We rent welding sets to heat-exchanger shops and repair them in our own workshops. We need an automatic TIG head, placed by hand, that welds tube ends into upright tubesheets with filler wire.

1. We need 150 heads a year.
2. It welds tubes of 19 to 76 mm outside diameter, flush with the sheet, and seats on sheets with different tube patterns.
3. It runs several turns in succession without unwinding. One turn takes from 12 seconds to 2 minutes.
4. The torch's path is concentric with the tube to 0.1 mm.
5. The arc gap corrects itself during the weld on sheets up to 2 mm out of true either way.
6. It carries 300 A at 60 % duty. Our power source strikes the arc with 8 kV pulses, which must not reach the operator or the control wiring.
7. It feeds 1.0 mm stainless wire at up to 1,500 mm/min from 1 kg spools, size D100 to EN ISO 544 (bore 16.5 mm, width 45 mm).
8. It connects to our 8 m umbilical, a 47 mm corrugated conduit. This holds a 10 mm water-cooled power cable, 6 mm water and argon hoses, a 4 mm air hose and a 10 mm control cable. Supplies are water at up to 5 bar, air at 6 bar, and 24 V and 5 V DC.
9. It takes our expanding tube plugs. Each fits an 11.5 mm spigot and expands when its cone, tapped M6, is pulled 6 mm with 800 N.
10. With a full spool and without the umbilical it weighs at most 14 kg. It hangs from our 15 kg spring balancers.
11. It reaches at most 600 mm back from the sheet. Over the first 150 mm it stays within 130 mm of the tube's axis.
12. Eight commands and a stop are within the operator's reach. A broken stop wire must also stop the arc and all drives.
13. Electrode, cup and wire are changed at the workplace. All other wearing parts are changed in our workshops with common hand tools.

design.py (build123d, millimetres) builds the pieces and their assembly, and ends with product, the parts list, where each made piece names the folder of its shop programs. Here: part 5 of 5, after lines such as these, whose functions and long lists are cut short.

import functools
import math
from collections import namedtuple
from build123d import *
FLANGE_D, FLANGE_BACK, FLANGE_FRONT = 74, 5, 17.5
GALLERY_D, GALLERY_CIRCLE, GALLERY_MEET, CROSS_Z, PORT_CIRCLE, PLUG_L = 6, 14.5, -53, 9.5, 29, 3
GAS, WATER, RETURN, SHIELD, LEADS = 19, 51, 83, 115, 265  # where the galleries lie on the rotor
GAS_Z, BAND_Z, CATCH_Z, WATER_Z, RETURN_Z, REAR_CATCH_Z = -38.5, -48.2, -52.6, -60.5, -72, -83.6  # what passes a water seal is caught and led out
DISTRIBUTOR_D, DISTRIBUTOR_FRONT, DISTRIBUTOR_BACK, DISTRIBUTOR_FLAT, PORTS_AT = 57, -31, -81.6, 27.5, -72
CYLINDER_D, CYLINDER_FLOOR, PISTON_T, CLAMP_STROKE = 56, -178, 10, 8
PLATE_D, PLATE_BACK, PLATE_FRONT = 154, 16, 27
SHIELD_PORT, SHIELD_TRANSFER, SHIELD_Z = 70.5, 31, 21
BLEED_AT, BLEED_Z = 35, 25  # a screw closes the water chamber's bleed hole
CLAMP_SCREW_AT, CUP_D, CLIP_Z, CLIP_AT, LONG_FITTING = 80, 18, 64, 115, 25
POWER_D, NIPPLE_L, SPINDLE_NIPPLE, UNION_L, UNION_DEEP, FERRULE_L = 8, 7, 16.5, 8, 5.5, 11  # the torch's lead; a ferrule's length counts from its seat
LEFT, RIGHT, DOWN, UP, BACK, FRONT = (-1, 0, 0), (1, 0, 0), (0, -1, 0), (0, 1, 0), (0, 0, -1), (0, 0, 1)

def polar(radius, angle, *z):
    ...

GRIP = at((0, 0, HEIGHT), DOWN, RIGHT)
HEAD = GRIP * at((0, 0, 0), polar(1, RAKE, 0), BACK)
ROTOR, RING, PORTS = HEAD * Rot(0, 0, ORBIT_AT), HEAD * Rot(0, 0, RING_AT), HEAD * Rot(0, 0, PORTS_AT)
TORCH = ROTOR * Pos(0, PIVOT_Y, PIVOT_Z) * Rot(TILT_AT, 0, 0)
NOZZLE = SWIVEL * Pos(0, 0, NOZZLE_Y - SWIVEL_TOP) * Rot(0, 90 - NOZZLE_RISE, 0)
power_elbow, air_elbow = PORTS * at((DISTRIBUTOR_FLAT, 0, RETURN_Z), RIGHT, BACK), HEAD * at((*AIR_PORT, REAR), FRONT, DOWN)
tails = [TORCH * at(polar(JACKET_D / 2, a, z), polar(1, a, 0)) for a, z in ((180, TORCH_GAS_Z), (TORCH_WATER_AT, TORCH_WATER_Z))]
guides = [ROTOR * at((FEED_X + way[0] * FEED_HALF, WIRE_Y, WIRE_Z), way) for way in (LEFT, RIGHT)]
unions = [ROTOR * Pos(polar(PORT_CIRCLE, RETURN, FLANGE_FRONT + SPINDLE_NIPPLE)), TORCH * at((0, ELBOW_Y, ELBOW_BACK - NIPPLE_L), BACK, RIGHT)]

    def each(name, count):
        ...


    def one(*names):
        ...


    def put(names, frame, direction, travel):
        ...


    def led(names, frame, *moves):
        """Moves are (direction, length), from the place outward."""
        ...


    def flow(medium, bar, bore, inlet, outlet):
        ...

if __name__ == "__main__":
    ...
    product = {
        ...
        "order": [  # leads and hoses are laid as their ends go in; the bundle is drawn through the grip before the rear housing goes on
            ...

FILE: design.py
            {"group": "yoke", "steps": [
                {"put": one("Yoke")}, put(one("Arc nut"), HEAD, FRONT, 40), put(each("Guide bush", 4)[:2], HEAD, BACK, 15), put(each("Guide bush", 4)[2:], HEAD, FRONT, 15),
                put(["@push tube"], HEAD, BACK, 210), put(one("Yoke clip"), HEAD, BACK, 6)]},
            put(["@yoke"], HEAD, BACK, 235),
            {"group": "shelf", "steps": [
                {"put": one("Shelf")}, put(each("Standoff", 4), HEAD, DOWN, 7), *[put([f"Limit switch-{k}", f"Limit plunger-{k}"], HEAD, DOWN, 8) for k in (1, 2)],
                put(each("Switch screw", 4), HEAD, UP, 12), put(each("Switch nut", 4), HEAD, DOWN, 4)]},
            put(["@shelf"], HEAD, UP, 35), put(each("Shelf screw", 2), HEAD, BACK, 27),
            put(one("Terminal board"), HEAD, UP, 15), put(each("Board screw", 4), HEAD, UP, 10),

            put(each("Hose fitting", 2) + one("Power nipple", "Shield seal"), HEAD, FRONT, 8),
            {"group": "faceplate", "steps": [{"put": one("Faceplate")}, put(one("Plate plug"), ROTOR, polar(1, SHIELD, 0), 6), put(one("Shield barb"), HEAD, FRONT, 8)]},
            put(["@faceplate"], HEAD, FRONT, 35), put(each("Faceplate screw", 4), HEAD, FRONT, 22), put(each("Screw plug", 4), HEAD, FRONT, 5),
            put(["Tube clip-2"], HEAD, FRONT, 18), put(one("Push link"), HEAD, FRONT, 18), put(["Tube clip-3"], HEAD, FRONT, 8),
            put(one("Link screw"), ROTOR, DOWN, 10), put(one("Push rod"), HEAD, FRONT, 10), put(one("Arc spring"), HEAD, FRONT, 60),
            {"group": "back cap", "steps": [{"put": one("Back cap")}, put(one("Back cap seal"), TORCH, FRONT, 36)]},
            {"group": "torch", "steps": [
                {"put": one("Torch body")}, put(one("Torch jacket"), TORCH, BACK, 60), put(one("Torch elbow"), TORCH, UP, 6), put(one("Trunnion"), TORCH, RIGHT, 6),
                *[put([copy], tail, FRONT, 6) for copy, tail in zip(each("Hose tail", 2), tails)], put(one("Torch nipple"), TORCH, BACK, 5), put(one("Bleed screw"), TORCH, polar(1, BLEED_AT, 0), 6),
                put(one("Torch clamp"), TORCH, FRONT, 20), put(one("Clamp screw"), TORCH, polar(1, CLAMP_SCREW_AT, 0), 8), put(one("Cup gasket"), TORCH, FRONT, 9), put(one("Collet body"), TORCH, FRONT, 12),
                put(one("Collet"), TORCH, BACK, 90), put(one("Electrode"), TORCH, FRONT, 70), put(["@back cap"], TORCH, BACK, 40),
                put(one("Cup"), TORCH, FRONT, 34), put(one("Cup clip"), TORCH, FRONT, 28), put(one("Nozzle rod"), TORCH, FRONT, 20), put(one("Nozzle rod screw"), TORCH, RIGHT, 8),
                put(one("Nozzle link"), TORCH, FRONT, 12), put(one("Nozzle swivel"), TORCH, DOWN, 8), put(each("Nozzle link screw", 2), TORCH, RIGHT, 7),
                put(one("Wire nozzle"), NOZZLE, BACK, 25), put(one("Swivel screw"), TORCH, DOWN, 5)]},
            {"group": "slides", "steps": [
                {"put": one("Rail arm")}, put(one("Rail", "Carriage", "Rear carriage seal", "Front carriage seal"), ROTOR, LEFT, 6), put(each("Rail screw", 2), ROTOR, LEFT, 12),
                put(each("Seal screw", 4)[:2], HEAD, BACK, 8), put(each("Seal screw", 4)[2:], HEAD, FRONT, 8),
                put(one("Spring stay"), ROTOR, LEFT, 12), put(each("Stay screw", 2), ROTOR, LEFT, 16),
                put(one("Rail stop"), ROTOR, LEFT, 10), put(one("Stop screw"), ROTOR, LEFT, 12), put(one("Post"), ROTOR, LEFT, 6), put(each("Carriage screw", 4), ROTOR, LEFT, 12),
                put(one("Slider"), ROTOR, UP, 42), put(one("Nut pin"), ROTOR, LEFT, 15), put(one("Radius screw"), ROTOR, UP, 60), put(one("Radius nut"), ROTOR, DOWN, 6), put(one("Slide screw"), ROTOR, RIGHT, 8),
                put(one("Insulator"), ROTOR, LEFT, 6), put(each("Insulator screw", 2), ROTOR, LEFT, 16), put(one("Tilt pin"), ROTOR, LEFT, 10), put(["@torch"], ROTOR, LEFT, 30), put(one("Tilt screw"), ROTOR, UP, 14)]},
            put(["@slides"], HEAD, FRONT, 75), put(each("Arm screw", 3), HEAD, FRONT, 18), put(one("Push screw"), HEAD, FRONT, 38),
            *[put([f"Union nut-{k + 1}", f"Ferrule-{k + 1}"], union, FRONT, 8) for k, union in enumerate(unions)],
            {"group": "pressure lever", "steps": [{"put": one("Pressure lever")}, put(one("Idler inner", "Idler outer"), ROTOR, DOWN, 15), put(one("Idler pin"), HEAD, BACK, 16)]},
            {"group": "feed motor", "steps": [
                {"put": one("Feed flange")}, put(one("Feed motor", "Feed motor shaft"), HEAD, FRONT, 35), put(each("Feed motor screw", 4), HEAD, BACK, 10),
                put(one("Feed roller"), HEAD, BACK, 14), put(one("Roller screw"), ROTOR, RIGHT, 6)]},
            {"group": "feeder", "steps": [
                {"put": one("Feeder block")}, put(["@pressure lever"], ROTOR, DOWN, 16), put(one("Lever pin"), HEAD, FRONT, 26), put(["@feed motor"], HEAD, FRONT, 35),
                put(each("Flange screw", 3), HEAD, FRONT, 16), put(one("Motor cover"), HEAD, FRONT, 85), put(one("Cover screw"), ROTOR, DOWN, 6),
                put(one("Lever spring"), ROTOR, DOWN, 8), put(one("Tension screw"), ROTOR, DOWN, 22)]},
            put(["@feeder"], ROTOR, DOWN, 55), put(each("Feeder screw", 2), HEAD, FRONT, 14), *[put([copy], guide, FRONT, 15) for copy, guide in zip(each("Wire guide", 2), guides)],
            {"group": "guard", "steps": [
                {"put": one("Guard band")}, put(one("Guard floor"), ROTOR, RIGHT, 6), put(one("Spool pin"), ROTOR, LEFT, 52), put(one("Spool pin screw"), ROTOR, RIGHT, 14),
                put(one("Lead box"), ROTOR, DOWN, 6), put(each("Box screw", 2), ROTOR, DOWN, 14), put(each("Grommet", 2), ROTOR, RIGHT, 5)]},
            put(["@guard"], ROTOR, LEFT, 70), led(each("Guard screw", 4), ROTOR, (FRONT, 14), (LEFT, 45)), put(one("Friction washer"), ROTOR, LEFT, 54), put(one("Spool", "Wire coil"), ROTOR, LEFT, 54),
            put(one("Wave washer"), ROTOR, LEFT, 6), put(one("Spool tab"), ROTOR, LEFT, 4), put(one("Tab screw"), ROTOR, LEFT, 14),

            {"group": "grip", "steps": [
                {"put": one("Keypad grip")}, put(one("Keypad board"), GRIP, FRONT, 20), put(each("Keypad screw", 4), GRIP, FRONT, 8), put(one("Membrane"), GRIP, BACK, 4),
                put(each("Key", 8) + one("Stop key"), GRIP, BACK, 4), put(each("Grip dowel", 2), GRIP, FRONT, 8), put(one("Plain grip"), GRIP, FRONT, 10),
                put(one("Grip collar"), GRIP, DOWN, 6), put(each("Collar screw", 4), GRIP, DOWN, 42)]},
            {"group": "piston", "steps": [{"put": one("Draw rod")}, put(one("Piston"), HEAD, BACK, 20), put(one("Piston seal"), HEAD, BACK, 15), put(one("Piston pin"), HEAD, BACK, 8)]},
            {"group": "rear", "steps": [
                {"put": one("Rear housing")}, put(one("Screw bush"), HEAD, FRONT, 12), put(["@grip"], HEAD, BACK, 10), put(each("Grip screw", 4), HEAD, FRONT, 18),
                put(one("Cap"), HEAD, BACK, 12), put(each("Cap screw", 4), HEAD, FRONT, 18), put(one("Air elbow"), HEAD, FRONT, 14), put(one("Rod seal"), HEAD, FRONT, 16)]},
            put(["@rear"], HEAD, BACK, 115), put(each("Tie screw", 3), HEAD, BACK, 98), put(each("Rod screw", 2), HEAD, BACK, 18), put(one("Arc knob"), HEAD, BACK, 25), put(one("Knob screw"), HEAD, RIGHT, 8),
            put(one("Mandrel"), HEAD, FRONT, 375), put(["@piston"], HEAD, BACK, 395), put(one("Piston spring"), HEAD, BACK, 20), put(one("Cap cone"), HEAD, BACK, 28), put(each("Cone screw", 4), HEAD, BACK, 14),
            put(each("Leg", 3), HEAD, FRONT, 14), put(each("Leg screw", 3), HEAD, BACK, 14), put(each("Leg link", 3), HEAD, FRONT, 20), put(each("Leg pin", 3), HEAD, FRONT, 8),
            put(each("Leg washer", 3), HEAD, FRONT, 14), put(each("Spring washer", 3), HEAD, FRONT, 12), put(each("Leg nut", 3), HEAD, FRONT, 12),
            put(one("Bundle insert"), GRIP, DOWN, 24), put(one("Gland ring"), GRIP, DOWN, 6), put(one("Gland"), GRIP, DOWN, 20), put(one("Conduit"), GRIP, DOWN, 20),
        ],
        "show": [
            {"move": {"mandrel clamp": CLAMP_STROKE, "torch radius": 5}, "seconds": 0.8},
            {"move": {"torch tilt": 8, "arc length": 10.6}, "seconds": 1},
            {"move": {"orbit": -360, "wire feed": 1440, "spool": 360}, "seconds": 4, "steady": True},  # the wire leads the arc
            {"move": {"arc length": 0, "torch tilt": 0}, "seconds": 0.8},
            {"move": {"mandrel clamp": 0, "torch radius": 0}, "seconds": 0.6},
        ],
        "stands": False,
        "mounted": one("Clevis", "Clevis pin"),
        "spec": {
            "grams": 12000,
            "volts": 24,
            "loads": [{"in": "Cap-1", "bar": 6}],
            "flows": [  # hoses join the ports on the rotor to the torch
                flow("argon", 1, 2, (PORTS, DISTRIBUTOR_FLAT + 12, 0, GAS_Z), (ROTOR, *polar(PORT_CIRCLE, GAS, FLANGE_FRONT + LONG_FITTING - 2))),
                flow("argon", 1, 0.4, (PORTS, DISTRIBUTOR_FLAT + 12, 0, GAS_Z), (ROTOR, *polar(SHIELD_PORT, SHIELD, PLATE_FRONT + 12))),
                flow("water", 5, 2, (PORTS, DISTRIBUTOR_FLAT + 12, 0, WATER_Z), (ROTOR, *polar(PORT_CIRCLE, WATER, FLANGE_FRONT + LONG_FITTING - 2))),
                flow("water", 5, 2, (tails[1], 0, 0, 7), (unions[1], 0, 0, FERRULE_L - 2)),
                flow("water", 5, 2, (unions[0], 0, 0, FERRULE_L - 2), (power_elbow, 12, 0, 9.5)),
            ],
        },
    }
